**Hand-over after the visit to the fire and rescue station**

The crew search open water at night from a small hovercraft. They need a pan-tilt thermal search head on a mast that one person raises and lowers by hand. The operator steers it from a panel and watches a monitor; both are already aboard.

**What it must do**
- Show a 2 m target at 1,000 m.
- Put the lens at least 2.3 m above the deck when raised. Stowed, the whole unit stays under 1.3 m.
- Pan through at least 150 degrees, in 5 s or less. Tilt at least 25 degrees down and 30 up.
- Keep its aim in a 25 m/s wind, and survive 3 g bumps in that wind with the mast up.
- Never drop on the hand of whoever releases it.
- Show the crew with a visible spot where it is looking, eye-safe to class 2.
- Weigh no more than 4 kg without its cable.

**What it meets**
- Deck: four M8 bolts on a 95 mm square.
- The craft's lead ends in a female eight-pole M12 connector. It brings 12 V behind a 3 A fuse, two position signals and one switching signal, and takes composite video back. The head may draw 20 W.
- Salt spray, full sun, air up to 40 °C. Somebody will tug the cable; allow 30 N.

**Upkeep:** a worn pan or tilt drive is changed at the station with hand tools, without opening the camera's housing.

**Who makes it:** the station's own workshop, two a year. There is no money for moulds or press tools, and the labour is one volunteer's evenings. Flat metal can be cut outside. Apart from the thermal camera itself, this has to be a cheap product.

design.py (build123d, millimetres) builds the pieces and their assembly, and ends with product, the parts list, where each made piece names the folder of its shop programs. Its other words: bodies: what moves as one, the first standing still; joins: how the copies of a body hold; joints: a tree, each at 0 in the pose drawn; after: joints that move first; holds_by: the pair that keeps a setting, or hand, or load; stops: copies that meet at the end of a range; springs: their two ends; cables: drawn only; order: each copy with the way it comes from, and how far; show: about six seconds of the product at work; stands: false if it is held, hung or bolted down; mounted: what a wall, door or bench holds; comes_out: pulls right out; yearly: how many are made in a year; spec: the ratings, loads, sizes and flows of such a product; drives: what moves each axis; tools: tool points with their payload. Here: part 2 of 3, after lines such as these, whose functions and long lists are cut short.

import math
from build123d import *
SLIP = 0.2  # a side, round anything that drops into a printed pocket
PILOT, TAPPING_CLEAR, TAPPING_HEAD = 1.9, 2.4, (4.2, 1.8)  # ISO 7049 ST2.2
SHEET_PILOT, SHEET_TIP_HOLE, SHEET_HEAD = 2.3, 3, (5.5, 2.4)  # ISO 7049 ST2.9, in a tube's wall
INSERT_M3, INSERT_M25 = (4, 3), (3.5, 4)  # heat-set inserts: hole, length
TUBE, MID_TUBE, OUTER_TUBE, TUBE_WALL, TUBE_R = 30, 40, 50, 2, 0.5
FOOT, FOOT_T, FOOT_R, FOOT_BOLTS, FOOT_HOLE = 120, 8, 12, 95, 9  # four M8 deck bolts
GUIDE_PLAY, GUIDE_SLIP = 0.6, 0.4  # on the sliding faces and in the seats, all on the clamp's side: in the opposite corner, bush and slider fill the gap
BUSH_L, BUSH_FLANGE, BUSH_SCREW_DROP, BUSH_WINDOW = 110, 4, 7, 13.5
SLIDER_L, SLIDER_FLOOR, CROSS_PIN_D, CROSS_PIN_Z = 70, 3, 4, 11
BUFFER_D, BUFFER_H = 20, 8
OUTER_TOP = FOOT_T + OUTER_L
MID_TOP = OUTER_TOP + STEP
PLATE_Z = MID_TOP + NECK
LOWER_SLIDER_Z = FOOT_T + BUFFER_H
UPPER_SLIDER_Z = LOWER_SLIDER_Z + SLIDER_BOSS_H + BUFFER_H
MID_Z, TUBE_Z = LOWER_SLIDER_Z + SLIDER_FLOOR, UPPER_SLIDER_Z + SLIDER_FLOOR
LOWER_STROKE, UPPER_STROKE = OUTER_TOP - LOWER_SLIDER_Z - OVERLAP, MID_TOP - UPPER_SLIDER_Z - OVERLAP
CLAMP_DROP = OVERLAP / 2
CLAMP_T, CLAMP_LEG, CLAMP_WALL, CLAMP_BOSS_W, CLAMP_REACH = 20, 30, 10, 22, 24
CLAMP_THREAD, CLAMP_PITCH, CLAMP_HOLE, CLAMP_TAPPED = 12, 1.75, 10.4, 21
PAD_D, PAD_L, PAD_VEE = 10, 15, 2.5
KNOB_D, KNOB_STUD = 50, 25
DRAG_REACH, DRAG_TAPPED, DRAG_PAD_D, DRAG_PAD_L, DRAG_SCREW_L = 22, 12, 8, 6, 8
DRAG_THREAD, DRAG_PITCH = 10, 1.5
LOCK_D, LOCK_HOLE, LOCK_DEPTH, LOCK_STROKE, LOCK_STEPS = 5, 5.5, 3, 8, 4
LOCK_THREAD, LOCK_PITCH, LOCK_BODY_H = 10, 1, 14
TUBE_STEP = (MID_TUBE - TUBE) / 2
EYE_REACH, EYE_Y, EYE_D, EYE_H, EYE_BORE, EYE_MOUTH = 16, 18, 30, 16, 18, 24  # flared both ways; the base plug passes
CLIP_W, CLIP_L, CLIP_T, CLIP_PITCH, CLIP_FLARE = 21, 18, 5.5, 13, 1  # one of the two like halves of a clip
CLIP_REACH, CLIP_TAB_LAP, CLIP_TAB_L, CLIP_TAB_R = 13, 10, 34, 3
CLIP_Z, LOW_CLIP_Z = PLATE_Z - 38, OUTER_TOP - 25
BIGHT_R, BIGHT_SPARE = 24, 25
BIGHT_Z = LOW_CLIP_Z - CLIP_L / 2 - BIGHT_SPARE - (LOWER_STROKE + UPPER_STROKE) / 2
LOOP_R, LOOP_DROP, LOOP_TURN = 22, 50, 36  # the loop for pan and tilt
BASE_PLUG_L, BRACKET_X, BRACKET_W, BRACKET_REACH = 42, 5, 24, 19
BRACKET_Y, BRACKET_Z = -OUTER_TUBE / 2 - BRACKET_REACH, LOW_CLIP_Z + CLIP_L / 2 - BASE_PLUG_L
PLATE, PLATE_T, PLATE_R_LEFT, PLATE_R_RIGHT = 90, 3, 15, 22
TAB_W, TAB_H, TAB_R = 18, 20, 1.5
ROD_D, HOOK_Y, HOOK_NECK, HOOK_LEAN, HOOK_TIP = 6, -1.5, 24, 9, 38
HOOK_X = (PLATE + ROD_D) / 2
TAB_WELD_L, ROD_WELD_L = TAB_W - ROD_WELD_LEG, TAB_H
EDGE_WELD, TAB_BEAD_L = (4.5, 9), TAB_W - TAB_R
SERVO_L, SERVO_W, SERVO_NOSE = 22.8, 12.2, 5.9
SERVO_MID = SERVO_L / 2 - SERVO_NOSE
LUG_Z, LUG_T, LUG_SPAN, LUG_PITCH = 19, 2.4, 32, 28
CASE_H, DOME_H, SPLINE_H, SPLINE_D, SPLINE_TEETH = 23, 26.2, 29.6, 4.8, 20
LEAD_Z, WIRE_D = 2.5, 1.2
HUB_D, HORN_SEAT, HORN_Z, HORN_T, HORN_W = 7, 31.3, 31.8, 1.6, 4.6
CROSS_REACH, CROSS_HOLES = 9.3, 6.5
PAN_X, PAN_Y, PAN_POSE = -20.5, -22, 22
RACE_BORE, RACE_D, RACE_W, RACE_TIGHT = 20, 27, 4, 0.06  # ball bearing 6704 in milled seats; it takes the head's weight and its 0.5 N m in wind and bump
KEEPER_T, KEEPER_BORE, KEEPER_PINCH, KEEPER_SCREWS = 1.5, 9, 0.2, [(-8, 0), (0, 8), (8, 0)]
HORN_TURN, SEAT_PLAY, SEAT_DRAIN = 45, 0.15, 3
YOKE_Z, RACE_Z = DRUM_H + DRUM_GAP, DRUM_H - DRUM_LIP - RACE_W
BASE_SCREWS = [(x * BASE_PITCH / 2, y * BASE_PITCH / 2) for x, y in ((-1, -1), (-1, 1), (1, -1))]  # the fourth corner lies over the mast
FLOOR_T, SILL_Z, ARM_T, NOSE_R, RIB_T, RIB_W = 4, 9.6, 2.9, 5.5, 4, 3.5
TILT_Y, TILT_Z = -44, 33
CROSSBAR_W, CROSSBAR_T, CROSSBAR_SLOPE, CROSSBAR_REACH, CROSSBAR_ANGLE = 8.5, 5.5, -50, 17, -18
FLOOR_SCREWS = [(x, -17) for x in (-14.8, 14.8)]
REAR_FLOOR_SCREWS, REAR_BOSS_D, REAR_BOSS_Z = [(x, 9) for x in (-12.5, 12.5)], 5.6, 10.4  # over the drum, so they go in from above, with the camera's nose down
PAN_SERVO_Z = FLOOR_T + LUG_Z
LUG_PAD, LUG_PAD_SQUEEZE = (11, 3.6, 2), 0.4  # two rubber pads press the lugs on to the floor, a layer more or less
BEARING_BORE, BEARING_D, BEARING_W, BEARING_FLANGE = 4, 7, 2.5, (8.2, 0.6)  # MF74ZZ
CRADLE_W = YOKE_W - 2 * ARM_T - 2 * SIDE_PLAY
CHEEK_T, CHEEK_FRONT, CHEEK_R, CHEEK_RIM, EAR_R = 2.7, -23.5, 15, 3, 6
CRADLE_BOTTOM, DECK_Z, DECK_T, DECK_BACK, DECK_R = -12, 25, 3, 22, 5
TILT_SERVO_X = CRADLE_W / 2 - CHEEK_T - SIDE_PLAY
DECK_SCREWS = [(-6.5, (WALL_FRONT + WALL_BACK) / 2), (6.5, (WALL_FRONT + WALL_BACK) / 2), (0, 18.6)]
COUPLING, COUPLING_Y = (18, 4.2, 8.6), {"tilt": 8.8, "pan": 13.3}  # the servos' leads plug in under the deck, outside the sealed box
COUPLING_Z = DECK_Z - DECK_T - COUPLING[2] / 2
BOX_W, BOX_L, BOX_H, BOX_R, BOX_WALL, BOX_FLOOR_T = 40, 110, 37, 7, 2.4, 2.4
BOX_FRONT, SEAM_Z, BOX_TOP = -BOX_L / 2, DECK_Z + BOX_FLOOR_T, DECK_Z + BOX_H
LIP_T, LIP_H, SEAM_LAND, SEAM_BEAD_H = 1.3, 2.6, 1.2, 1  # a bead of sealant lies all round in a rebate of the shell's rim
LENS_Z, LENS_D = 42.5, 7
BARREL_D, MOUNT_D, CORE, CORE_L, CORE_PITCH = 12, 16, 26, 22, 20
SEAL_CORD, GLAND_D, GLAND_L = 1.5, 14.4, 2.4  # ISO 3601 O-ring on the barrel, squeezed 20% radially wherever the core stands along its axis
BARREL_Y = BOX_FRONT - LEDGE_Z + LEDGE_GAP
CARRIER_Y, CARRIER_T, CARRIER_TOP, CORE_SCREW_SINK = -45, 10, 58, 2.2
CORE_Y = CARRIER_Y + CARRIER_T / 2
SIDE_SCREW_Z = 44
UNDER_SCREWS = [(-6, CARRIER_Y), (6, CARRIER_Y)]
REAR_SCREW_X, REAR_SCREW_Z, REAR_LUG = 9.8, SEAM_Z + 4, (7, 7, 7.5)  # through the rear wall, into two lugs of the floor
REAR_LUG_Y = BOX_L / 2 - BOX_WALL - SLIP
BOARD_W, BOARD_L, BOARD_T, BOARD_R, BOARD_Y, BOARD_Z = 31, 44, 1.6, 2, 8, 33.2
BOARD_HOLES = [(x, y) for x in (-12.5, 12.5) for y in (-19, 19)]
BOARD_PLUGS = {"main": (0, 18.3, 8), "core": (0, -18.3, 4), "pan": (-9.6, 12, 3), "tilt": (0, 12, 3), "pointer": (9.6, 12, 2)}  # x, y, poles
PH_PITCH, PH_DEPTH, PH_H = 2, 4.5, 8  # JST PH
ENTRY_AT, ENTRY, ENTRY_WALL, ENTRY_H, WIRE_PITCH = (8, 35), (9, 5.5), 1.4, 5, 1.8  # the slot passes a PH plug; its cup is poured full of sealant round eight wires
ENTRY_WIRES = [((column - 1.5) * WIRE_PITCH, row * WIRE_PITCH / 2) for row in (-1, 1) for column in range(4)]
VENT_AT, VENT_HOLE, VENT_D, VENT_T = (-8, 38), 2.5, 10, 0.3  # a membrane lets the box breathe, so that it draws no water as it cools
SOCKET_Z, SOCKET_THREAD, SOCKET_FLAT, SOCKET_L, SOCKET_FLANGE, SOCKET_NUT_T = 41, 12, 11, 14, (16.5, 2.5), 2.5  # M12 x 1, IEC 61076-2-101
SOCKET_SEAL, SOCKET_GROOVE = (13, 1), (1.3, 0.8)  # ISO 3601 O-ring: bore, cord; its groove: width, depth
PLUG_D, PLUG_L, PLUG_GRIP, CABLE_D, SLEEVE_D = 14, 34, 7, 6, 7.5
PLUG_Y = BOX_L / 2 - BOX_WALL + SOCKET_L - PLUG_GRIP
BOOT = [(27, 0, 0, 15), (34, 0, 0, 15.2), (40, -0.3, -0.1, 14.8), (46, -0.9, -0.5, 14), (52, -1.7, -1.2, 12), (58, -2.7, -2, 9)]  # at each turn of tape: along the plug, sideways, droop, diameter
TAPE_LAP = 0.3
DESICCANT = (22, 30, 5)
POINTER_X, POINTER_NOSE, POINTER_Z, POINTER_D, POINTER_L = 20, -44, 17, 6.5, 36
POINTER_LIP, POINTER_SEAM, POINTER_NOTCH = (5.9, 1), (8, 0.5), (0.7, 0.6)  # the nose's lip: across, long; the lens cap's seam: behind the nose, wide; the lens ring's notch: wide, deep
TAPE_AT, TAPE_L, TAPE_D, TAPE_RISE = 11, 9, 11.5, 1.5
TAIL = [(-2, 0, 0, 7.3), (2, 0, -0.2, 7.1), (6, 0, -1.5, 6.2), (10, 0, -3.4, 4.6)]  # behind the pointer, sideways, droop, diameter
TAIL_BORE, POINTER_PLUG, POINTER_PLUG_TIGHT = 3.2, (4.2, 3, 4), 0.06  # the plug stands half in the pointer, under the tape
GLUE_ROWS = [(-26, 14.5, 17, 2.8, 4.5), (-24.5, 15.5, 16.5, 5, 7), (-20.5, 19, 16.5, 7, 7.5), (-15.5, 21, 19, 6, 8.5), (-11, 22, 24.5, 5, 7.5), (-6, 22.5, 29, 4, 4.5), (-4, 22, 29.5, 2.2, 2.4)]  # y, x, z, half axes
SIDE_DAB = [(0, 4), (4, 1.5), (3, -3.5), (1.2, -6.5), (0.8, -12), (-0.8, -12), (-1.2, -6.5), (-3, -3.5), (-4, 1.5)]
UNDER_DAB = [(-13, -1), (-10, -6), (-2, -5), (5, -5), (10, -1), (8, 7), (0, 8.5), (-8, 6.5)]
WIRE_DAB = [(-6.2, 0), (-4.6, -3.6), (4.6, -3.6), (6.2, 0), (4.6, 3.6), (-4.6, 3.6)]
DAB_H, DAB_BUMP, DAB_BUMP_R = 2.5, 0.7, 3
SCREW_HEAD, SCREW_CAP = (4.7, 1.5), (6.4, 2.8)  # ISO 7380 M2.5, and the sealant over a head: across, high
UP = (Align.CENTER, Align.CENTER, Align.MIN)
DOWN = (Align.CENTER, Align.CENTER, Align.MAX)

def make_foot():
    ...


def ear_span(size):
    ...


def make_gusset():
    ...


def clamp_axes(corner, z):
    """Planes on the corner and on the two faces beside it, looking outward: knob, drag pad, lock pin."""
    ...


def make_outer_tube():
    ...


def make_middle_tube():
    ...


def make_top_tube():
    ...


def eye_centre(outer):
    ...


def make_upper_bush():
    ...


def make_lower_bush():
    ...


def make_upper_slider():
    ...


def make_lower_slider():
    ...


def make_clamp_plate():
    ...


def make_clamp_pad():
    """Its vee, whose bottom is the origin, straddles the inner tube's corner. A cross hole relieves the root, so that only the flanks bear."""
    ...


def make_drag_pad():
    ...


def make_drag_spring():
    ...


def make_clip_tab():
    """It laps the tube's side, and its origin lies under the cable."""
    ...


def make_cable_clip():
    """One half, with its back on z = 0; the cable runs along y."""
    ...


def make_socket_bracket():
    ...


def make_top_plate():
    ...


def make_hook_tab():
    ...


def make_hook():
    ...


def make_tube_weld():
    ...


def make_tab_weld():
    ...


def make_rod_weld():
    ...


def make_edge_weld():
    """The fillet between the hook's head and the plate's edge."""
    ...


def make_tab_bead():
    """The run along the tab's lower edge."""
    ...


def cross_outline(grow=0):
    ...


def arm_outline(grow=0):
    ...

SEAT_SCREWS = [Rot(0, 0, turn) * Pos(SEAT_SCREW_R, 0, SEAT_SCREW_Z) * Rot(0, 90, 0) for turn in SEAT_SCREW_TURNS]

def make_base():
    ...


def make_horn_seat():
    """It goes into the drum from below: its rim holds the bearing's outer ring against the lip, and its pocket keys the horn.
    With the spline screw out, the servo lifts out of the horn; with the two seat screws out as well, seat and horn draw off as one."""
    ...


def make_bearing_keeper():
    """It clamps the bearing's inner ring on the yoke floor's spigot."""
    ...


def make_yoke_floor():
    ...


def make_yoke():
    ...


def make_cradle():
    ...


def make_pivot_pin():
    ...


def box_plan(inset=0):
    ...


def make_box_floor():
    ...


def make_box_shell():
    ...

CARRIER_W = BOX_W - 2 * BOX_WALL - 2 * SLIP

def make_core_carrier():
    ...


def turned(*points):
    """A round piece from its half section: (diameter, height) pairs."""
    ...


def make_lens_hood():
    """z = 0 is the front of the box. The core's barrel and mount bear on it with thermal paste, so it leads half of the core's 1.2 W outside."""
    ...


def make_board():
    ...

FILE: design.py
# ---- Bought units

def spline_outline():
    with BuildSketch() as spline:
        corners = [Vector(SPLINE_D / 2 - 0.25 * (k % 2), 0).rotate(Axis.Z, 180 * k / SPLINE_TEETH) for k in range(2 * SPLINE_TEETH)]
        Polygon(*corners, align=None)
    return spline.sketch


def make_servo_case():
    with BuildPart() as case:
        with BuildSketch(), Locations((0, SERVO_MID)):
            RectangleRounded(SERVO_W, SERVO_L, 0.8)
        extrude(amount=CASE_H)
        chamfer(case.edges().group_by(Axis.Z)[0], 0.3)
        for seam in (4.5, LUG_Z - 2):  # the three parts of the case
            with BuildSketch(Plane.XY.offset(seam)), Locations((0, SERVO_MID)):
                Rectangle(SERVO_W + 1, SERVO_L + 1)
                RectangleRounded(SERVO_W - 0.4, SERVO_L - 0.4, 0.6, mode=Mode.SUBTRACT)
            extrude(amount=0.3, mode=Mode.SUBTRACT)
        with BuildSketch(Plane.XY.offset(LUG_Z)), Locations((0, SERVO_MID)):
            RectangleRounded(SERVO_W, LUG_SPAN, 1)
            with GridLocations(0, LUG_PITCH, 1, 2):
                Circle(TAPPING_CLEAR / 2, mode=Mode.SUBTRACT)
        extrude(amount=LUG_T)
        with BuildSketch(Plane.XY.offset(CASE_H)):
            Circle(SERVO_NOSE - 0.2)
            with Locations((0, SERVO_NOSE)):
                Circle(2.7)
        extrude(amount=DOME_H - CASE_H)
        with Locations((0, SERVO_MID)), GridLocations(SERVO_W - 3.4, SERVO_L - 3.4, 2, 2):  # the four case screws
            Cylinder(1, 0.6, align=UP, mode=Mode.SUBTRACT)
        add(turned((0, CASE_H - 3.05), (9.2, CASE_H - 3.05), (9.2, CASE_H + 0.05), (5.06, CASE_H + 0.05), (5.06, DOME_H), (0, DOME_H)), mode=Mode.SUBTRACT)
    return case.part


def make_servo_output():
    with BuildPart() as output:
        add(turned((0, CASE_H - 3), (9, CASE_H - 3), (9, CASE_H), (5, CASE_H), (5, DOME_H), (0, DOME_H)))
        with BuildSketch(Plane.XY.offset(DOME_H)):
            add(spline_outline())
        extrude(amount=SPLINE_H - DOME_H)
        with Locations((0, 0, SPLINE_H)):
            Hole(2.5 / 2, 6)
    return output.part


def horn(outline, holes):
    with BuildPart() as piece:
        with BuildSketch(Plane.XY.offset(HORN_Z)):
            add(outline)
            with Locations(*holes):
                Circle(TAPPING_CLEAR / 2, mode=Mode.SUBTRACT)
        extrude(amount=HORN_T)
        with Locations((0, 0, HORN_Z)):
            Cylinder(HUB_D / 2, HORN_Z - DOME_H - 0.3, align=DOWN)
        with BuildSketch(Plane.XY.offset(DOME_H)):
            add(spline_outline())
        extrude(amount=SPLINE_H - DOME_H, mode=Mode.SUBTRACT)
        with Locations((0, 0, HORN_Z + HORN_T)):
            CounterBoreHole(2.7 / 2, 5.3 / 2, HORN_Z + HORN_T - HORN_SEAT, HORN_Z)
    return piece.part


def make_pan_horn():
    """It lies clear of its pocket all round and is bedded there by the tips of its arms in sealant, once the bearing has centred it: the servo's shaft only carries torque."""
    return horn(cross_outline(), PolarLocations(CROSS_HOLES, 4).locations)


def make_tilt_horn():
    with BuildPart() as arm:
        add(horn(arm_outline(), [(CROSSBAR_REACH, 0)]))
        with Locations((CROSSBAR_REACH, 0, HORN_Z + HORN_T)):
            CounterSinkHole(TAPPING_CLEAR / 2, 4 / 2, HORN_T, 90)
    return arm.part


def make_bearing_outer():
    flange, flange_t = BEARING_FLANGE
    return turned((5.7, 0), (flange, 0), (flange, -flange_t), (BEARING_D, -flange_t), (BEARING_D, -BEARING_W), (5.7, -BEARING_W))


def make_bearing_inner():
    return turned((BEARING_BORE, 0), (5.6, 0), (5.6, -BEARING_W), (BEARING_BORE, -BEARING_W))


RACE_MIDDLE = (RACE_BORE + RACE_D) / 2


def make_pan_outer_ring():
    return turned((RACE_MIDDLE + 0.05, 0), (RACE_D, 0), (RACE_D, RACE_W), (RACE_MIDDLE + 0.05, RACE_W))


def make_pan_inner_ring():
    return turned((RACE_BORE, 0), (RACE_MIDDLE - 0.05, 0), (RACE_MIDDLE - 0.05, RACE_W), (RACE_BORE, RACE_W))


def make_lug_pad():
    with BuildPart() as pad:
        Box(*LUG_PAD, align=UP)
    return pad.part


BARREL_L = CORE_Y - BARREL_Y
CORE_THREADS = [(x * CORE_PITCH / 2, y * CORE_PITCH / 2) for x in (-1, 1) for y in (-1, 1)]


def make_thermal_core():
    with BuildPart() as core:
        with BuildSketch():
            RectangleRounded(CORE, CORE, 2)
        extrude(amount=-CORE_L)
        for seam in (7, 14):  # shutter, detector and video decks
            with BuildSketch(Plane.XY.offset(-seam)):
                Rectangle(CORE + 1, CORE + 1)
                RectangleRounded(CORE - 1, CORE - 1, 1.5, mode=Mode.SUBTRACT)
            extrude(amount=-0.8, mode=Mode.SUBTRACT)
        add(turned((0, 0), (MOUNT_D, 0), (MOUNT_D, CARRIER_T), (BARREL_D, CARRIER_T), (BARREL_D, BARREL_L - 0.5), (BARREL_D - 1, BARREL_L), (LENS_D, BARREL_L), (LENS_D, BARREL_L - 1), (0, BARREL_L - 1)))
        with Locations(*CORE_THREADS):
            Cylinder(2 / 2, 5.5, align=DOWN, mode=Mode.SUBTRACT)
        with Locations((0, 5, -CORE_L)):  # its supply and video socket
            Box(8, 3.5, 2.5, align=DOWN)
    return core.part


def make_core_lens():
    radius = LENS_D / 2
    with BuildPart() as lens:
        with BuildSketch(Plane.XZ):
            with BuildLine():
                Polyline((0, 1.2), (0, -1), (radius, -1), (radius, 0.4))
                TangentArc((0, 1.2), (radius, 0.4), tangent=(1, 0))
            make_face()
        revolve(axis=Axis.Z)
    return lens.part


def o_ring(bore, cord):
    with BuildPart() as ring:
        Torus((bore + cord) / 2, cord / 2)
    return ring.part


def make_socket():
    flange, flange_t = SOCKET_FLANGE
    with BuildPart() as socket:
        add(turned((0, -flange_t - 3), (8, -flange_t - 3), (8, -flange_t), (flange, -flange_t), (flange, 0), (SOCKET_THREAD, 0), (SOCKET_THREAD, SOCKET_L - 0.5),
                   (SOCKET_THREAD - 1, SOCKET_L), (8.5, SOCKET_L), (8.5, SOCKET_L - 6), (0, SOCKET_L - 6)))
        with Locations((0, SOCKET_FLAT - SOCKET_THREAD / 2, 0)):
            Box(SOCKET_THREAD, 2, SOCKET_L, align=(Align.CENTER, Align.MIN, Align.MIN), mode=Mode.SUBTRACT)
        with BuildSketch():
            Circle(SOCKET_SEAL[0] / 2 + SOCKET_GROOVE[0])
            Circle(SOCKET_SEAL[0] / 2, mode=Mode.SUBTRACT)
        extrude(amount=-SOCKET_GROOVE[1], mode=Mode.SUBTRACT)
    return socket.part


def make_base_plug():
    """Moulded on the cable, so that no terminal is bare. Its pins point down, and the craft's cable, the live side, screws on from below."""
    flange, flange_t = SOCKET_FLANGE
    with BuildPart() as plug:
        add(turned((0, 8 - BASE_PLUG_L), (CABLE_D + 0.2, 8 - BASE_PLUG_L), (CABLE_D + 0.2, -BASE_PLUG_L), (CABLE_D + 2, -BASE_PLUG_L), (PLUG_D, 16 - BASE_PLUG_L), (PLUG_D, -flange_t), (flange, -flange_t), (flange, 0),
                   (SOCKET_THREAD, 0), (SOCKET_THREAD, SOCKET_L - 0.5), (SOCKET_THREAD - 1, SOCKET_L), (8.5, SOCKET_L), (8.5, SOCKET_L - 6), (0, SOCKET_L - 6)))
        with Locations((0, SOCKET_FLAT - SOCKET_THREAD / 2, 0)):
            Box(SOCKET_THREAD, 2, SOCKET_L, align=(Align.CENTER, Align.MIN, Align.MIN), mode=Mode.SUBTRACT)
    return plug.part


def make_socket_nut():
    with BuildPart() as nut:
        with BuildSketch():
            RegularPolygon(15 / 2, 6, major_radius=False)
            Circle(SOCKET_THREAD / 2, mode=Mode.SUBTRACT)
        extrude(amount=SOCKET_NUT_T)
    return nut.part


def make_plug():
    return turned((SOCKET_THREAD, 0), (PLUG_D, 0), (PLUG_D + 0.8, 0.4), (PLUG_D + 0.8, 11), (PLUG_D - 2, 11), (PLUG_D - 2, 12), (PLUG_D, 12), (PLUG_D, PLUG_L - 2), (PLUG_D - 4, PLUG_L),
                  (CABLE_D + 0.2, PLUG_L), (CABLE_D + 0.2, PLUG_L - 8), (0, PLUG_L - 8), (0, PLUG_GRIP), (SOCKET_THREAD, PLUG_GRIP))


def wrap(rows, ruled=False):
    """Tape wound round the tail of a plug or module, drooping with its cable."""
    with BuildPart() as tape:
        for along, sideways, droop, d in rows:
            with BuildSketch(Plane.XY.offset(along)), Locations((-sideways, droop)):
                Circle(d / 2)
        loft(ruled=ruled)
    return tape.part


def make_plug_tape():
    laps = [(along + TAPE_LAP, sideways, droop, d - 2 * TAPE_LAP) for along, sideways, droop, d in BOOT[1:-1]]
    with BuildPart() as tape:
        add(wrap(sorted(BOOT + laps), ruled=True))
        add(turned((0, 0), (PLUG_D, 0), (PLUG_D, PLUG_L - 2), (PLUG_D - 4, PLUG_L), (0, PLUG_L)), mode=Mode.SUBTRACT)
        add(wrap([(*row[:3], SLEEVE_D + 0.2) for row in BOOT]), mode=Mode.SUBTRACT)
    return tape.part


def make_tail_tape():
    with BuildPart() as tape:
        add(wrap(TAIL))
        Cylinder(POINTER_D / 2, POINTER_L, align=DOWN, mode=Mode.SUBTRACT)
        add(wrap([(*row[:3], TAIL_BORE) for row in TAIL]), mode=Mode.SUBTRACT)
        Box(*POINTER_PLUG, mode=Mode.SUBTRACT)
    return tape.part


def connector(poles):
    """A JST PH header with its keyed plug."""
    with BuildPart() as pair:
        Box(PH_PITCH * poles + 1.9, PH_DEPTH, PH_H - 2, align=UP)
        Box(PH_PITCH * poles + 1.4, PH_DEPTH - 1, PH_H, align=UP)
        with Locations((0, 0, PH_H)), GridLocations(PH_PITCH, 0, poles, 1):
            Box(1.5, 1.8, 2, align=DOWN, mode=Mode.SUBTRACT)
    return pair.part


def make_servo_coupling():
    with BuildPart() as pair:
        Box(*COUPLING)
        fillet(pair.edges().filter_by(Axis.X), 0.8)
        for side in (-1, 1):
            with Locations(*[Plane((side * COUPLING[0] / 2, 0, k * PH_PITCH), z_dir=(side, 0, 0)) for k in (-1, 0, 1)]):
                Hole(WIRE_D / 2 + 0.1, 3)
    return pair.part


def make_vent_patch():
    with BuildPart() as patch:
        Cylinder(VENT_D / 2, VENT_T, align=UP)
    return patch.part


def make_desiccant():
    with BuildPart() as bag:
        Box(*DESICCANT, align=DOWN)
        fillet(bag.edges(), 1.5)
    return bag.part


def make_pointer():
    d, (lip, lip_l), seam = POINTER_D, POINTER_LIP, POINTER_L - POINTER_SEAM[0]
    mouth, ring = d - 1.4, POINTER_L - 1.5
    with BuildPart() as pointer:
        add(turned((0, 0), (d, 0), (d, seam - POINTER_SEAM[1]), (lip, seam - POINTER_SEAM[1]), (lip, seam), (d, seam), (d, POINTER_L - lip_l), (lip, POINTER_L - lip_l), (lip, POINTER_L),
                   (mouth, POINTER_L), (mouth, ring), (2.5, ring), (2.5, POINTER_L - 3), (0, POINTER_L - 3)))
        with Locations((0, 0, ring)):
            Box(mouth - 0.4, *POINTER_NOTCH, align=DOWN, mode=Mode.SUBTRACT)
        Box(*POINTER_PLUG, mode=Mode.SUBTRACT)
    return pointer.part


def make_pointer_plug():
    with BuildPart() as plug:
        Box(POINTER_PLUG[0] + POINTER_PLUG_TIGHT, *POINTER_PLUG[1:])
    return plug.part


def make_pointer_tape():
    with BuildPart() as tape:
        with Locations((TAPE_RISE / 2, TAPE_RISE)):
            Cylinder(TAPE_D / 2, TAPE_L, align=DOWN)
        fillet(tape.edges().filter_by(GeomType.CIRCLE), 1)
        Hole(POINTER_D / 2)
    return tape.part


def make_glue_bed():
    with BuildPart() as glue:
        for y, x, z, wide, high in GLUE_ROWS:
            with BuildSketch(Plane.XZ.offset(-y)), Locations((x, z)):
                Ellipse(high, wide, rotation=90)
        loft()
        with Locations((0, 0, DECK_Z)):
            Box(BOX_W, BOX_L, BOX_H, align=UP, mode=Mode.SUBTRACT)
        Box(CRADLE_W, -2 * CHEEK_FRONT, BOX_TOP, mode=Mode.SUBTRACT)
        with Locations(Plane((POINTER_X, POINTER_NOSE + TAPE_AT, POINTER_Z), x_dir=(1, 0, 0), z_dir=(0, -1, 0))):
            Cylinder(POINTER_D / 2, POINTER_L, align=DOWN, mode=Mode.SUBTRACT)
            with Locations((0, 0, TAPE_AT - POINTER_L - TAIL[0][0])):
                Cylinder(TAIL[0][3] / 2 + 0.1, POINTER_L, align=DOWN, mode=Mode.SUBTRACT)
            with Locations((TAPE_RISE / 2, TAPE_RISE)):
                Cylinder(TAPE_D / 2, TAPE_L, align=DOWN, mode=Mode.SUBTRACT)
    return glue.part


def dab(outline):
    """A smear of sealant."""
    with BuildPart() as patch:
        for height, size in ((0, 1), (0.55, 0.93), (0.88, 0.75), (1, 0.5)):
            with BuildSketch(Plane.XY.offset(height * DAB_H)):
                with BuildLine():
                    Spline(*[(x * size, y * size) for x, y in outline], periodic=True)
                make_face()
        loft()
    return patch.part


def make_side_sealant():
    with BuildPart() as patch:
        add(dab(SIDE_DAB))
        Cylinder(SCREW_HEAD[0] / 2, SCREW_HEAD[1], align=UP, mode=Mode.SUBTRACT)
    return patch.part


def make_under_sealant():
    with BuildPart() as patch:
        add(dab(UNDER_DAB))
        with Locations(*[(x, 0) for x, _ in UNDER_SCREWS]):  # the two heads stand out through it as bumps
            Cone(DAB_BUMP_R, DAB_BUMP_R / 2, DAB_H + DAB_BUMP, align=UP)
            Cylinder(SCREW_HEAD[0] / 2, SCREW_HEAD[1], align=UP, mode=Mode.SUBTRACT)
    return patch.part


def make_wire_sealant():
    """It fills the floor's cup and ends in a dab outside."""
    with BuildPart() as potting:
        add(dab(WIRE_DAB))
        with BuildSketch():
            RectangleRounded(*ENTRY, 1)
        extrude(amount=-BOX_FLOOR_T - ENTRY_H)
        with Locations(*ENTRY_WIRES):
            Hole(WIRE_D / 2)
    return potting.part


def make_screw_sealant():
    with BuildPart() as cap:
        Cylinder(SCREW_CAP[0] / 2, SCREW_CAP[1], align=UP)
        fillet(cap.edges().sort_by(Axis.Z)[-1], 1.5)
        Cylinder(SCREW_HEAD[0] / 2, TAPPING_HEAD[1], align=UP, mode=Mode.SUBTRACT)
    return cap.part


def make_seam_sealant():
    with BuildPart() as bead:
        with BuildSketch():
            add(box_plan(SEAM_LAND))
            add(box_plan(BOX_WALL + SLIP), mode=Mode.SUBTRACT)
        extrude(amount=SEAM_BEAD_H)
    return bead.part


def make_knob():
    with BuildPart() as knob:
        with BuildSketch(Plane.XY.offset(13)) as star:
            Circle(KNOB_D / 2)
            with PolarLocations(KNOB_D / 2 + 3, 7):
                Circle(7.5, mode=Mode.SUBTRACT)
            fillet(star.vertices(), 1.5)
        extrude(amount=12)
        Cylinder(11, 13, align=UP)
        Cylinder(CLAMP_THREAD / 2, KNOB_STUD, align=DOWN)
    return knob.part


def make_lock_body():
    with BuildPart() as body:
        Cylinder(LOCK_THREAD / 2, CLAMP_WALL - LOCK_PITCH, align=DOWN)
        with BuildSketch():
            RegularPolygon(12 / 2, 6, major_radius=False)
        extrude(amount=5)
        Cylinder(LOCK_THREAD / 2, LOCK_BODY_H, align=UP)
        Hole(LOCK_D / 2 + 0.03)
    return body.part


def make_lock_pin():
    tip, neck = -CLAMP_WALL - TUBE_STEP - LOCK_DEPTH, LOCK_BODY_H
    return turned((0, tip), (LOCK_D - 1, tip), (LOCK_D, tip + 0.5), (LOCK_D, neck), (13, neck), (13, neck + 6), (19, neck + 10), (19, neck + 13), (14, neck + 15), (0, neck + 15))


def make_buffer():
    return turned((0, 0), (BUFFER_D, 0), (0.84 * BUFFER_D, -BUFFER_H), (0, -BUFFER_H))


# ---- Standard fasteners

def screw(d, length, head, drive, tip=None):
    """head: its half section above the shank; drive: a hexagon's size, or None for a cross recess."""
    top = head[-1][1]
    point = [(0.4, -length), (d, tip - length)] if tip else [(0.76 * d, -length), (d, 0.12 * d - length)]
    with BuildPart() as piece:
        add(turned((0, -length), *point, *head, (0, top)))
        with BuildSketch(Plane.XY.offset(top)):
            if drive:
                RegularPolygon(drive / 2, 6, major_radius=False)
            else:
                Rectangle(d, 0.25 * d)
                Rectangle(0.25 * d, d)
        extrude(amount=-0.42 * d, mode=Mode.SUBTRACT)
    return piece.part


def cap_screw(d, length, head_d, key):
    return screw(d, length, [(d, 0), (head_d, 0), (head_d, 0.9 * d), (head_d - d / 6, d)], key)


def pan_screw(d, length, head_d, head_h, tip=None):
    return screw(d, length, [(d, 0), (head_d, 0), (head_d, 0.5 * head_h), (0.85 * head_d, 0.82 * head_h), (0.62 * head_d, head_h)], None, tip)


def button_screw(d, length, head_d, head_h, key):
    return screw(d, length, [(d, 0), (head_d, 0), (head_d, 0.15 * head_h), (0.8 * head_d, 0.65 * head_h), (0.45 * head_d, head_h)], key)


def set_screw(d, length):
    return screw(d, length, [(d, 0)], d / 2)


def spring_pin(length):
    d, end = CROSS_PIN_D, length / 2
    return turned((d - 1.6, -end), (d - 0.6, -end), (d, 0.7 - end), (d, end - 0.7), (d - 0.6, end), (d - 1.6, end))


def insert(d, outside, length):
    return turned((d, 0), (outside, 0), (outside, -length), (d, -length))


# ---- Places

def facing(point, z, x=None):
    return Plane(point, x_dir=x, z_dir=z).location


at_base = Pos(PAN_X, PAN_Y, PLATE_Z + PLATE_T)
at_yoke = at_base * Pos(0, 0, YOKE_Z) * Rot(0, 0, PAN_POSE)
at_camera = at_yoke * Pos(0, TILT_Y, TILT_Z)
at_pan_servo = at_yoke * Pos(0, 0, PAN_SERVO_Z) * Rot(180, 0, 0)
at_pan_horn = at_base * Pos(0, 0, YOKE_Z + PAN_SERVO_Z) * Rot(0, 0, HORN_TURN) * Rot(180, 0, 0)
at_keeper = at_yoke * Pos(0, 0, RACE_Z - KEEPER_T - YOKE_Z)
at_tilt_servo = at_camera * facing((TILT_SERVO_X, 0, 0), (-1, 0, 0), (0, -1, 0))
at_tilt_horn = at_tilt_servo * Rot(0, 0, 180 - CROSSBAR_ANGLE)
at_bearing = at_camera * facing((CRADLE_W / 2, 0, 0), (1, 0, 0))
at_core = at_camera * facing((0, CORE_Y, LENS_Z), (0, -1, 0), (1, 0, 0))
at_board = at_camera * Pos(0, BOARD_Y, BOARD_Z)
at_box_socket = at_camera * facing((0, BOX_L / 2 - BOX_WALL, SOCKET_Z), (0, 1, 0), (-1, 0, 0))
at_bracket = Pos(BRACKET_X, BRACKET_Y, BRACKET_Z - PLATE_T) * Rot(0, 0, 180)
at_base_plug = at_bracket * Pos(0, 0, PLATE_T) * Rot(0, 180, 0)
at_pointer = at_camera * facing((POINTER_X, POINTER_NOSE + POINTER_L, POINTER_Z), (0, -1, 0), (1, 0, 0))
at_tail = at_pointer * Rot(0, 180, 0)
STAGES = [(MID_TUBE, OUTER_TUBE, OUTER_TOP), (TUBE, MID_TUBE, MID_TOP)]  # inner tube, outer tube and its top
at_knobs, at_drags, at_locks = ([axis.location for axis in axes] for axes in zip(*[clamp_axes(outer / 2, top - CLAMP_DROP) for _, outer, top in STAGES]))
CORNER_STEP = TUBE_STEP * math.sqrt(2)
at_tabs = [facing((-size / 2 - CLIP_REACH, side * size / 2, z), (0, side, 0), (1, 0, 0)) for size, side, z in ((TUBE, 1, CLIP_Z), (OUTER_TUBE, -1, LOW_CLIP_Z))]
at_clips = [place * Pos(0, 0, PLATE_T + CLIP_T) for place in at_tabs]  # on the cable's axis
at_rear_screws = [at_camera * facing((s * REAR_SCREW_X, BOX_L / 2, REAR_SCREW_Z), (0, 1, 0)) for s in (-1, 1)]
at_deck_screws = [at_camera * Pos(x, y, SEAM_Z) for x, y in DECK_SCREWS]
plugged = Pos(0, 0, SOCKET_L - PLUG_GRIP)
flipped = Rot(180, 0, 0)


def on_board(name):
    return at_board * Pos(*BOARD_PLUGS[name][:2], BOARD_T)


if __name__ == "__main__":
    servo_case, servo_output, socket_nut = make_servo_case(), make_servo_output(), make_socket_nut()
    mid_tapping, long_tapping = (pan_screw(2.2, length, *TAPPING_HEAD, tip=1.76) for length in (8, 9.5))
    keeper_screw, arm_screw = (screw(2, length, [(2, -1), (4, 0)], None, tip=2.4) for length in (6, 8))
    horn_screw, box_screw, box_insert = pan_screw(2.5, 6, 5, 2.1), button_screw(2.5, 6, *SCREW_HEAD, 1.5), insert(2.5, *INSERT_M25)

    base_screw, base_insert, tube_screw, core_screw = cap_screw(3, 8, 5.5, 2.5), insert(3, *INSERT_M3), pan_screw(2.9, 6.5, *SHEET_HEAD, tip=2.32), cap_screw(2, 12, 3.8, 1.5)
    gusset, clamp_plate, clamp_pad, knob, side_sealant, screw_sealant = make_gusset(), make_clamp_plate(), make_clamp_pad(), make_knob(), make_side_sealant(), make_screw_sealant()
    cable_clip, clip_screw, rear_yoke_screw = make_cable_clip(), pan_screw(2.9, 16, *SHEET_HEAD, tip=2.32), button_screw(2.5, 10, *SCREW_HEAD, 1.5)
    assembly = Compound(children=[
        Location() * make_foot(),  # Foot-1
        Pos(0, 0, FOOT_T) * make_outer_tube(),  # Outer tube-1
        *[Rot(0, 0, turn) * facing((OUTER_TUBE / 2, TUBE_R + PLATE_T - OUTER_TUBE / 2, FOOT_T), (0, -1, 0), (1, 0, 0)) * gusset for turn in (0, 90, 180, 270)],  # Gusset
        Pos(0, 0, MID_Z) * make_middle_tube(),  # Middle tube-1
        *[Pos(outer / 2, outer / 2, top - CLAMP_DROP - CLAMP_T / 2) * clamp_plate for _, outer, top in STAGES],  # Clamp plate
        *[place * Pos(0, 0, -CORNER_STEP) * clamp_pad for place in at_knobs],  # Clamp pad
        *[place * Pos(0, 0, PAD_L - PAD_VEE - CORNER_STEP + KNOB_STUD) * knob for place in at_knobs],  # Clamp knob
        *[place * Pos(0, 0, -TUBE_STEP) * make_drag_pad() for place in at_drags],  # Drag pad
        *[place * Pos(0, 0, DRAG_PAD_L - TUBE_STEP) * make_drag_spring() for place in at_drags],  # Drag spring
        *[place * Pos(0, 0, DRAG_REACH) * set_screw(DRAG_THREAD, DRAG_SCREW_L) for place in at_drags],  # Drag screw
        *[place * Pos(0, 0, CLAMP_WALL) * make_lock_body() for place in at_locks],  # Lock body
        *[place * Pos(0, 0, CLAMP_WALL) * make_lock_pin() for place in at_locks],  # Lock pin
        at_bracket * make_socket_bracket(),  # Socket bracket-1
        *[place * make_clip_tab() for place in at_tabs],  # Clip tab
        Pos(0, 0, OUTER_TOP) * make_lower_bush(),  # Lower bush-1
        Pos(0, 0, MID_TOP) * make_upper_bush(),  # Upper bush-1
        *[facing((0, s * ear_span(outer) / 2, top - BUSH_SCREW_DROP), (0, s, 0)) * tube_screw for _, outer, top in STAGES for s in (-1, 1)],  # Bush screw
        Pos(0, 0, LOWER_SLIDER_Z) * make_lower_slider(),  # Lower slider-1
        Pos(0, 0, UPPER_SLIDER_Z) * make_upper_slider(),  # Upper slider-1
        *[Pos(0, 0, z) * make_buffer() for z in (LOWER_SLIDER_Z, UPPER_SLIDER_Z)],  # Buffer
        facing((-GUIDE_PLAY / 2, 0, LOWER_SLIDER_Z + CROSS_PIN_Z), (1, 0, 0)) * spring_pin(45),  # Lower pin-1
        facing((-GUIDE_PLAY / 2, 0, UPPER_SLIDER_Z + CROSS_PIN_Z), (1, 0, 0)) * spring_pin(35),  # Upper pin-1
        Pos(0, 0, TUBE_Z) * make_top_tube(),  # Top tube-1
        Pos(0, 0, PLATE_Z) * make_top_plate(),  # Top plate-1
        facing((PLATE / 2, HOOK_Y + PLATE_T / 2, PLATE_Z), (0, -1, 0), (1, 0, 0)) * make_hook_tab(),  # Hook tab-1
        Pos(HOOK_X, HOOK_Y, PLATE_Z + PLATE_T) * make_hook(),  # Hook-1
        *[Rot(0, 0, turn) * Pos(0, -TUBE / 2, PLATE_Z) * flipped * make_tube_weld() for turn in (0, 90, 180, 270)],  # Tube weld
        *[Pos(PLATE / 2 - TAB_W + TAB_WELD_L / 2, HOOK_Y, PLATE_Z) * Rot(0, 0, turn) * Pos(0, -PLATE_T / 2, 0) * flipped * make_tab_weld() for turn in (0, 180)],  # Tab weld
        *[facing((PLATE / 2, HOOK_Y + s * PLATE_T / 2, PLATE_Z - ROD_WELD_L / 2), (0, s, 0), (0, 0, s)) * make_rod_weld() for s in (-1, 1)],  # Rod weld
        *[Pos(PLATE / 2, HOOK_Y, PLATE_Z + PLATE_T / 2) * Rot(turn, 0, 0) * make_edge_weld() for turn in (180, 0)],  # Edge weld
        Pos((PLATE - TAB_BEAD_L) / 2, HOOK_Y, PLATE_Z - TAB_H) * flipped * make_tab_bead(),  # Tab bead-1
        *[place * Rot(turn, 0, 0) * Pos(0, 0, -CLIP_T) * cable_clip for place in at_clips for turn in (0, 180)],  # Cable clip
        *[place * Pos(s * CLIP_PITCH / 2, 0, CLIP_T) * clip_screw for place in at_clips for s in (-1, 1)],  # Clip screw
        at_base * make_base(),  # Base-1
        *[at_base * Pos(x, y, INSERT_M3[1]) * base_insert for x, y in BASE_SCREWS],  # Base insert
        *[at_base * Pos(x, y, -PLATE_T) * flipped * base_screw for x, y in BASE_SCREWS[:2]],  # Base screw
        at_base * Pos(*BASE_SCREWS[2], -PLATE_T) * flipped * cap_screw(3, 10, 5.5, 2.5),  # Long base screw-1
        at_base * Pos(0, 0, RACE_Z) * make_pan_outer_ring(),  # Pan outer ring-1
        at_base * Pos(0, 0, RACE_Z) * make_pan_inner_ring(),  # Pan inner ring-1
        at_keeper * make_bearing_keeper(),  # Bearing keeper-1
        *[at_keeper * Pos(x, y, 0) * flipped * keeper_screw for x, y in KEEPER_SCREWS],  # Keeper screw
        at_base * make_horn_seat(),  # Horn seat-1
        *[at_base * place * mid_tapping for place in SEAT_SCREWS],  # Seat screw
        at_pan_horn * make_pan_horn(),  # Pan horn-1
        at_tilt_horn * make_tilt_horn(),  # Tilt horn-1
        *[place * servo_case for place in (at_pan_servo, at_tilt_servo)],  # Servo case
        *[place * servo_output for place in (at_pan_horn, at_tilt_horn)],  # Servo output
        *[place * Pos(0, 0, HORN_SEAT) * horn_screw for place in (at_pan_horn, at_tilt_horn)],  # Spline screw
        *[at_yoke * Pos(0, s * (LUG_SPAN + SERVO_L) / 4 - SERVO_MID, FLOOR_T) * make_lug_pad() for s in (-1, 1)],  # Lug pad
        at_tilt_horn * Pos(CROSSBAR_REACH, 0, HORN_Z + HORN_T) * arm_screw,  # Arm screw-1
        at_yoke * make_yoke_floor(),  # Yoke floor-1
        at_yoke * make_yoke(),  # Yoke-1
        *[at_yoke * Pos(x, y, TAPPING_HEAD[1] - 0.2) * flipped * mid_tapping for x, y in FLOOR_SCREWS],  # Yoke screw
        *[at_yoke * Pos(x, y, FLOOR_T) * box_insert for x, y in REAR_FLOOR_SCREWS],  # Floor insert
        *[at_yoke * Pos(x, y, REAR_BOSS_Z) * rear_yoke_screw for x, y in REAR_FLOOR_SCREWS],  # Rear yoke screw
        at_camera * make_cradle(),  # Cradle-1
        *[at_tilt_servo * Pos(0, SERVO_MID + s * LUG_PITCH / 2, LUG_Z + LUG_T) * long_tapping for s in (-1, 1)],  # Lug screw
        at_bearing * make_bearing_outer(),  # Bearing outer ring-1
        at_bearing * make_bearing_inner(),  # Bearing inner ring-1
        at_bearing * flipped * make_pivot_pin(),  # Pivot pin-1
        at_camera * make_box_floor(),  # Box floor-1
        *[place * mid_tapping for place in at_deck_screws],  # Deck screw
        at_camera * Pos(*VENT_AT, SEAM_Z) * make_vent_patch(),  # Vent patch-1
        *[at_camera * Pos(0, y, COUPLING_Z) * make_servo_coupling() for y in COUPLING_Y.values()],  # Servo coupling
        at_board * make_board(),  # Board-1
        on_board("main") * connector(8),  # Main connector-1
        on_board("core") * connector(4),  # Core connector-1
        *[on_board(name) * connector(3) for name in ("pan", "tilt")],  # Servo connector
        on_board("pointer") * connector(2),  # Pointer connector-1
        *[at_board * Pos(x, y, BOARD_T) * mid_tapping for x, y in BOARD_HOLES],  # Board screw
        at_camera * make_box_shell(),  # Box shell-1
        at_camera * facing((0, BOX_FRONT, LENS_Z), (0, -1, 0)) * make_lens_hood(),  # Lens hood-1
        at_core * Pos(0, 0, CARRIER_T + GLAND_L / 2) * o_ring(BARREL_D, SEAL_CORD),  # Lens seal-1
        at_camera * make_core_carrier(),  # Core carrier-1
        at_core * make_thermal_core(),  # Thermal core-1
        at_core * Pos(0, 0, BARREL_L) * make_core_lens(),  # Core lens-1
        *[at_core * Pos(x, y, CARRIER_T - CORE_SCREW_SINK) * core_screw for x, y in CORE_THREADS],  # Core screw
        *[at_camera * facing((s * CARRIER_W / 2, CARRIER_Y, SIDE_SCREW_Z), (s, 0, 0)) * box_insert for s in (-1, 1)],  # Box insert
        *[at_camera * Pos(x, y, SEAM_Z) * flipped * box_insert for x, y in UNDER_SCREWS],  # Box insert
        *[place * Pos(0, 0, REAR_LUG_Y - BOX_L / 2) * box_insert for place in at_rear_screws],  # Box insert
        *[at_camera * facing((s * BOX_W / 2, CARRIER_Y, SIDE_SCREW_Z), (s, 0, 0)) * box_screw for s in (-1, 1)],  # Box screw
        *[at_camera * Pos(x, y, DECK_Z) * flipped * box_screw for x, y in UNDER_SCREWS],  # Box screw
        *[place * box_screw for place in at_rear_screws],  # Box screw
        at_camera * Pos(0, BOARD_Y, BOX_TOP - BOX_WALL) * make_desiccant(),  # Desiccant-1
        at_box_socket * make_socket(),  # Socket-1
        at_box_socket * Pos(0, 0, -SOCKET_GROOVE[1] / 2) * o_ring(*SOCKET_SEAL),  # Socket seal-1
        at_base_plug * make_base_plug(),  # Base plug-1
        *[place * Pos(0, 0, wall) * socket_nut for place, wall in ((at_box_socket, BOX_WALL), (at_base_plug, PLATE_T))],  # Socket nut
        at_box_socket * plugged * make_plug(),  # Plug-1
        at_box_socket * plugged * make_plug_tape(),  # Plug tape-1
        at_pointer * make_pointer(),  # Pointer-1
        at_pointer * Pos(0, 0, POINTER_L - TAPE_AT) * make_pointer_tape(),  # Pointer tape-1
        at_tail * make_pointer_plug(),  # Pointer plug-1
        at_tail * make_tail_tape(),  # Tail tape-1
        at_camera * make_glue_bed(),  # Glue bed-1
        *[at_camera * facing((s * BOX_W / 2, CARRIER_Y, SIDE_SCREW_Z), (s, 0, 0), (0, s, 0)) * side_sealant for s in (-1, 1)],  # Side sealant
        at_camera * Pos(0, CARRIER_Y, DECK_Z) * flipped * make_under_sealant(),  # Under sealant-1
        at_camera * Pos(*ENTRY_AT, DECK_Z) * flipped * make_wire_sealant(),  # Wire sealant-1
        at_camera * Pos(0, 0, SEAM_Z) * make_seam_sealant(),  # Seam sealant-1
        *[place * screw_sealant for place in (*at_deck_screws, *at_rear_screws)],  # Screw sealant
    ])


# ---- The product

def spot(place, *point):
    return list((place * Pos(*point)).position)


def way(*direction):
    """A direction of the panned head."""
    return list(Vector(*direction).rotate(Axis.Z, PAN_POSE))


def copies(name, *numbers):
    return [f"{name}-{n}" for n in numbers]


def made(name, material, finish):
    return {name: {"folder": name.lower().replace(" ", "_"), "material": material, "finish": finish}}


def thread(male, d, pitch, start, end):
    return {"male": male, "d": d, "pitch": pitch, "from": list(start), "to": list(end)}


YELLOW, BLACK, BARE, ANODISED = "#c9b31f plastic", "#1d1d1f plastic", "aluminium", "#141415 anodised"
SERVO = "digital micro servo 23 x 12 mm, coreless motor, steel gears 450:1, two ball bearings, 6 V 1.3 A, 0.59 N m, 180 degrees of travel, 5k potentiometer"
CORE_UNIT = "thermal camera core 384 x 288, 12 um, 9.1 mm f/1.3 germanium lens, composite video, 5 V 1.2 W"  # 1.3 mrad a pixel: 2 m spans 1.5 pixels at 1,000 m
BEARING = "flanged ball bearing MF74ZZ 4 x 7 x 2.5, stainless"
PAN_BEARING = "thin-section ball bearing 6704-2RS 20 x 27 x 4, stainless"
LOCK = "index plunger M10 x 1, pin 5, stroke 8, sprung, with rest position, stainless"
SEALANT = {"bought": "polyurethane marine sealant", "material": "TPU", "finish": "#666b8a rubber"}
TAPE = {"bought": "adhesive PVC insulating tape", "material": "PVC", "finish": "#242426 plastic"}
STAINLESS = {"material": "stainless steel 304", "finish": "stainless steel"}
UPWARD, DOWNWARD, LEFT, RIGHT, AHEAD, BEHIND = [0, 0, 1], [0, 0, -1], way(-1, 0, 0), way(1, 0, 0), way(0, -1, 0), way(0, 1, 0)

CONNECTORS = ["Main connector-1", "Core connector-1", *copies("Servo connector", 1, 2), "Pointer connector-1"]
TUBE_WELDS, HOOK_WELDS = copies("Tube weld", 1, 2, 3, 4), copies("Tab weld", 1, 2) + copies("Rod weld", 1, 2)
GUSSETS, EDGE_WELDS, COUPLINGS, SCREW_CAPS = copies("Gusset", 1, 2, 3, 4), copies("Edge weld", 1, 2), copies("Servo coupling", 1, 2), copies("Screw sealant", 1, 2, 3, 4, 5)
STAGE_NAMES = [(1, "lower", "foot", "middle", "Middle tube-1", LOWER_STROKE), (2, "upper", "middle", "mast", "Top tube-1", UPPER_STROKE)]  # copy number, name, outer body, inner body, its tube, stroke
DIAGONAL = [math.sqrt(0.5), math.sqrt(0.5), 0]
FRAMES = {"foot": Location(), "middle": Location(), "mast": Location(), "yoke": at_yoke, "camera": at_camera}


def cable(d, finish, stations):
    """stations: body, point and direction, in that body's own frame."""
    return {"d": d, "finish": finish, "through": [[body, spot(FRAMES[body], *point), list(Vector(*heading).normalized().rotate(Axis.Z, FRAMES[body].orientation.Z))] for body, point, heading in stations]}


def ribbon(colours, stations):
    """Wires side by side; each station also gives the step from one wire to the next."""
    middle = (len(colours) - 1) / 2
    return [cable(WIRE_D, f"{colour} plastic", [(body, Vector(*point) + Vector(*step) * (k - middle), heading) for body, point, heading, step in stations]) for k, colour in enumerate(colours)]


def plug_station(name):
    x, y, _ = BOARD_PLUGS[name]
    return "camera", (x, BOARD_Y + y, BOARD_Z + BOARD_T + PH_H - 1), (0, 0, -1), (PH_PITCH, 0, 0)


SERVO_WIRES, CORE_WIRES = ("#3d2118", "#9c1f24", "#b5481f"), ("red", "black", "white", "grey")
MAIN_WIRES = ("red", "black", "blue", "white", "grey", "orange", "yellow", "green")
ACROSS, ALONG, STACKED = (WIRE_D + 0.05, 0, 0), (0, WIRE_D + 0.05, 0), (0, 0, PH_PITCH)
SOCKET_BACK = BOX_L / 2 - BOX_WALL - SOCKET_FLANGE[1] - 3


def bend(body, start, end, way):
    """Stations round a half circle between two upright legs, in the product's frame. way: 1 over the top, -1 underneath."""
    centre, rise = (start + end) / 2, Vector(0, 0, way * (end - start).length / 2)
    frame = FRAMES[body].inverse()
    turns = [(math.cos(math.radians(turn)), math.sin(math.radians(turn))) for turn in range(0, 181, 45)]
    return [(body, (frame * Pos(centre + (start - centre) * c + rise * s)).position, (rise * c - (start - centre) * s).rotate(Axis.Z, frame.orientation.Z)) for c, s in turns]


def coupling_end(name, side, heading):
    return "camera", (side * COUPLING[0] / 2, COUPLING_Y[name], COUPLING_Z), (heading, 0, 0), STACKED


def through_entry(first, last):
    """Two stations that take these wires of the eight through the sealant."""
    start, end = (Vector(*ENTRY_AT) + Vector(*ENTRY_WIRES[k]) for k in (first, last))
    step = (end - start).normalized() * WIRE_PITCH
    return [("camera", (start + end) / 2 + (0, 0, z), (0, 0, 1), step) for z in (DECK_Z - DAB_H, SEAM_Z + ENTRY_H)]


sleeve_run = [("camera", (BOOT[-1][1], PLUG_Y + BOOT[-1][0], SOCKET_Z + BOOT[-1][2]), (-0.2, 1, -0.15)), ("camera", (-5, 146, 31.5), (-0.07, 1, -0.45))]
top_clip, low_clip = (place.position for place in at_clips)
half_clip, down, up = Vector(0, 0, CLIP_L / 2), (0, 0, -1), (0, 0, 1)
loop_step = Vector(0, 2 * LOOP_R).rotate(Axis.Z, LOOP_TURN)
loop_leg = top_clip + loop_step - (0, 0, LOOP_DROP)
bight_end = Vector(low_clip.X, low_clip.Y, BIGHT_Z)
main_run = [
    ("camera", (0, PLUG_Y + PLUG_L - 7, SOCKET_Z), (0, 1, 0)),
    *sleeve_run,
    ("camera", (-6.4, 164, 18.4), (-0.05, 1, -1.1)),
    # the loop that lets the head pan and tilt; it hangs outside the plate and swings with the yoke
    *bend("yoke", loop_leg + loop_step, loop_leg, -1),
    *bend("yoke", top_clip + half_clip + loop_step, top_clip + half_clip, 1)[:-1],
    ("mast", top_clip + half_clip, down), ("mast", top_clip - half_clip, down),
    # straight down through both eyes, round the bight, and up to the lower clip
    *[(body, (*eye_centre(outer), top + BUSH_FLANGE - EYE_H), down) for body, outer, top in (("middle", MID_TUBE, MID_TOP), ("foot", OUTER_TUBE, OUTER_TOP))],
    *bend("middle", bight_end + (0, 2 * BIGHT_R, 0), bight_end, -1),
    ("foot", low_clip - half_clip, up),
    *bend("foot", low_clip + half_clip, Vector(BRACKET_X, BRACKET_Y, BRACKET_Z + BASE_PLUG_L), 1),
    ("foot", (BRACKET_X, BRACKET_Y, BRACKET_Z + BASE_PLUG_L - 7), down),
]
pan_lead = [  # round the case's side, below the box at full tilt, and over its front half
    ("yoke", (0, SERVO_NOSE, PAN_SERVO_Z - LEAD_Z), (0, 1, 0), ACROSS),
    ("yoke", (-4.8, 12.5, 15), (-1, 0.1, -0.6), (0.4, 0.8, -0.85)),
    ("yoke", (-11, 7, 14.5), (0, -1, 0.45), (0, -0.5, -1.15)),
    ("yoke", (-8.3, -1.5, 24), (0.6, -0.7, 0.7), (-0.9, -0.9, 0)),
    ("yoke", (-3, -8, 26), (0.3, -1, 0.1), (-1.2, -0.4, 0)),
    ("yoke", (-5.5, -14, 31), (-0.5, -0.1, 1), (-1.2, 0, -0.5)),
    ("camera", (-11, 27.5, 14), (-0.3, -0.8, 0.8), (-0.3, 0.9, 0.9)),
    ("camera", (-12.8, COUPLING_Y["pan"] + 3.8, COUPLING_Z), (0, -1, 0), STACKED),
    coupling_end("pan", -1, 1),
]
tilt_lead = [
    ("camera", (TILT_SERVO_X - LEAD_Z, 0, -SERVO_NOSE), (0, 0, -1), ALONG),
    ("camera", (3, 0, -14), (-1, 0.1, -0.35), ALONG),
    ("yoke", (-4.5, -38, 17.3), (-1, 0.75, -0.5), (0.6, 0.3, -1.1)),
    ("yoke", (-12, -29.5, 15.3), (-0.4, 1, 0.2), (0.4, 0.4, -1.15)),
    ("yoke", (-13.5, -19.5, 22), (0, 0.6, 1), (0, 1.1, -0.65)),
    ("camera", (-14.3, 26, 13), (0, -0.8, 1), (0, 1, 0.8)),
    ("camera", (-14.6, COUPLING_Y["tilt"] + 5.6, COUPLING_Z), (0, -1, 0), STACKED),
    coupling_end("tilt", -1, 1),
]
pan_pigtail = [
    coupling_end("pan", 1, 1),
    ("camera", (12.8, COUPLING_Y["pan"] + 3.8, COUPLING_Z), (0, 1, 0), STACKED),
    ("camera", (8.5, 28.5, 18.3), (-0.4, 1, 0), (1.2, 0.4, 0.3)),
    *through_entry(0, 2),
    ("camera", (9.5, 30, 47), (0.3, -1, 0.3), ACROSS),
    ("camera", (2, 20, 50.5), (-1, -0.15, 0), (0, -1.25, 0)),
    plug_station("pan"),
]
tilt_pigtail = [
    coupling_end("tilt", 1, 1),
    ("camera", (14.6, COUPLING_Y["tilt"] + 5.6, COUPLING_Z), (0, 1, 0), STACKED),
    ("camera", (9.5, 29.5, 16.8), (-0.45, 1, 0), (1.2, 0.4, 0.3)),
    *through_entry(4, 6),
    ("camera", (10, 30, 49.5), (0.2, -1, 0.2), ACROSS),
    ("camera", (6, 21, 48.5), (-1, -0.4, -0.2), (0.3, -1.2, 0)),
    plug_station("tilt"),
]
pointer_lead = [
    ("camera", (POINTER_X, POINTER_NOSE + POINTER_L + POINTER_PLUG[2] / 2, POINTER_Z), (0, 1, 0), ACROSS),
    ("camera", (POINTER_X, POINTER_NOSE + POINTER_L + TAIL[-1][0], POINTER_Z + TAIL[-1][2]), (0, 1, -0.4), ACROSS),
    ("camera", (20.5, 11, 19.5), (-0.2, 0.8, 0.7), ACROSS),
    ("camera", (17.5, 21, 22), (-0.45, 1, -0.1), ACROSS),
    ("camera", (13, 30.5, 18.8), (-0.45, 1, 0), (0.6, 0.4, -1)),
    *through_entry(3, 7),
    ("camera", (13.5, 29, 47.5), (0, -1, 0.1), ACROSS),
    plug_station("pointer"),
]
# The leads of socket and core are 70 long and lie in folds: they are plugged in with the shell held 55 above the floor.
socket_tails = [
    ("camera", (0, SOCKET_BACK, SOCKET_Z), (0, -1, 0), (0.85, 0, 0)),
    *[("camera", (-2, y, z), heading, ACROSS) for y, z, heading in ((38, 45, (0, 0, 1)), (43, 49, (0, 1, 0)), (49, 53.2, (0, 0, 1)), (43, 57.4, (0, -1, 0)), (32, 57.4, (0, -1, 0)), (26.3, 51, (0, 0, -1)))],
    plug_station("main"),
]
core_lead = [
    ("camera", (0, CORE_Y + CORE_L + 2.5, LENS_Z + 5), (0, 1, 0), ACROSS),
    *[("camera", (0, y, z), heading, ACROSS) for y, z, heading in ((-3, 53.6, (0, 1, 0)), (11, 53.6, (0, 1, 0)), (14.8, 49.8, (0, 0, -1)), (11, 46, (0, -1, 0)), (-6, 46, (0, -1, 0)))],
    plug_station("core"),
]


def put(names, side=None, travel=30):
    names = [names] if isinstance(names, str) else names
    return {"put": names, "from": side, "travel": travel} if side else {"put": names}


def applied(names, how):
    return {"put": names, "in_place": how}


def stage_fittings(n):
    return [put(f"{name}-{n}", side) for name, side in (("Drag pad", [1, 0, 0]), ("Drag spring", [1, 0, 0]), ("Drag screw", [1, 0, 0]), ("Clamp pad", DIAGONAL), ("Clamp knob", DIAGONAL))] + [put([f"Lock body-{n}", f"Lock pin-{n}"], [0, 1, 0])]


def into_shell(name, back):
    return {"put": [name], "path": [way(0, back, 0), [0, 0, -45]]}


product = {
    "name": "Pan-tilt thermal search head",
    "yearly": 2,  # a rescue station builds it for its own craft
    "pieces": {
        **made("Foot", "aluminium 5052-H32", BARE),
        **made("Outer tube", "aluminium 6063-T6", BARE),
        **made("Gusset", "aluminium 5052-H32", BARE),
        **made("Middle tube", "aluminium 6063-T6", BARE),
        **made("Clamp plate", "aluminium 5052-H32", BARE),
        **made("Clamp pad", "aluminium 6061-T6", ANODISED),
        **made("Drag pad", "acetal (POM)", BLACK),
        **made("Drag spring", "stainless steel 304", "stainless steel"),
        **made("Clip tab", "aluminium 5052-H32", BARE),
        **made("Cable clip", "ASA", BLACK),
        **made("Socket bracket", "aluminium 5052-H32", BARE),
        **made("Lower bush", "ASA", BLACK),
        **made("Upper bush", "ASA", BLACK),
        **made("Lower slider", "ASA", BLACK),
        **made("Upper slider", "ASA", BLACK),
        **made("Top tube", "aluminium 6063-T6", BARE),
        **made("Top plate", "aluminium 5052-H32", BARE),
        **made("Hook tab", "aluminium 5052-H32", BARE),
        **made("Hook", "aluminium 6061-T4", BARE),
        **made("Base", "PETG", YELLOW),
        **made("Horn seat", "PETG", YELLOW),
        **made("Bearing keeper", "aluminium 5052-H32", BARE),
        **made("Yoke floor", "PETG", YELLOW),
        **made("Yoke", "PETG", YELLOW),
        **made("Cradle", "PETG", YELLOW),
        **made("Pivot pin", "brass C360", "brass"),
        **made("Box floor", "ASA", BLACK),
        **made("Box shell", "ASA", BLACK),
        **made("Core carrier", "ASA", BLACK),
        **made("Lens hood", "aluminium 6061-T6", ANODISED),
        **made("Board", "FR4", "green"),
        "Servo case": {"bought": SERVO, "material": "PC", "finish": "#2b211c plastic", "grams": 17},
        "Servo output": {"bought": SERVO, **STAINLESS, "grams": 3, "threads": [thread(False, 2.5, 0.45, (0, 0, SPLINE_H), (0, 0, SPLINE_H - 6))]},
        "Pan horn": {"bought": "cross horn for a 20-tooth 4.8 mm spline", "material": "PA6-GF30", "finish": BLACK},
        "Tilt horn": {"bought": "single-arm horn for a 20-tooth 4.8 mm spline", "material": "PA6-GF30", "finish": BLACK},
        "Bearing outer ring": {"bought": BEARING, **STAINLESS},
        "Bearing inner ring": {"bought": BEARING, **STAINLESS},
        "Pan outer ring": {"bought": PAN_BEARING, **STAINLESS, "grams": 3.2},
        "Pan inner ring": {"bought": PAN_BEARING, **STAINLESS, "grams": 2.7},
        "Lug pad": {"bought": "self-adhesive EPDM strip, 2 mm", "material": "rubber EPDM", "finish": "black rubber"},
        "Thermal core": {"bought": CORE_UNIT, "material": "aluminium 6061-T6", "finish": "dark grey paint", "grams": 38, "threads": [thread(False, 2, 0.4, (x, y, 0), (x, y, -5.5)) for x, y in CORE_THREADS]},
        "Core lens": {"bought": CORE_UNIT, "material": "glass", "finish": "#8fc79a paint", "grams": 0.4},
        "Lens seal": {"bought": f"ORING {BARREL_D}x{SEAL_CORD}", "material": "silicone"},
        "Pointer": {"bought": "laser module 650 nm 1 mW, 5 V 30 mA", "material": "brass C360", "finish": "blackened steel", "grams": 5},
        "Pointer plug": {"bought": "keyed crimp plug, 2 poles, 1.25 mm pitch, 1 A", "material": "PA6", "finish": "white plastic"},
        "Pointer tape": TAPE,
        "Tail tape": TAPE,
        "Plug tape": TAPE,
        "Glue bed": {"bought": "hot-melt glue", "material": "TPE", "finish": "#b9b4ae plastic"},
        "Side sealant": SEALANT,
        "Under sealant": SEALANT,
        "Wire sealant": SEALANT,
        "Seam sealant": SEALANT,
        "Screw sealant": SEALANT,
        **{f"{name} connector": {"bought": f"JST PH header and plug, {poles} poles, 2 A", "material": "PA6", "finish": "white plastic"} for name, poles in (("Main", 8), ("Core", 4), ("Servo", 3), ("Pointer", 2))},
        "Servo coupling": {"bought": "keyed wire-to-wire plug and socket, 3 poles, 2 A, sealed in glue-lined shrink sleeve", "material": "PA6", "finish": BLACK},
        "Vent patch": {"bought": "self-adhesive ePTFE vent membrane 10 mm, IP67", "material": "fabric", "finish": "white fabric"},
        "Desiccant": {"bought": "silica gel sachet 2 g, self-adhesive", "material": "fabric", "finish": "white fabric", "grams": 2},
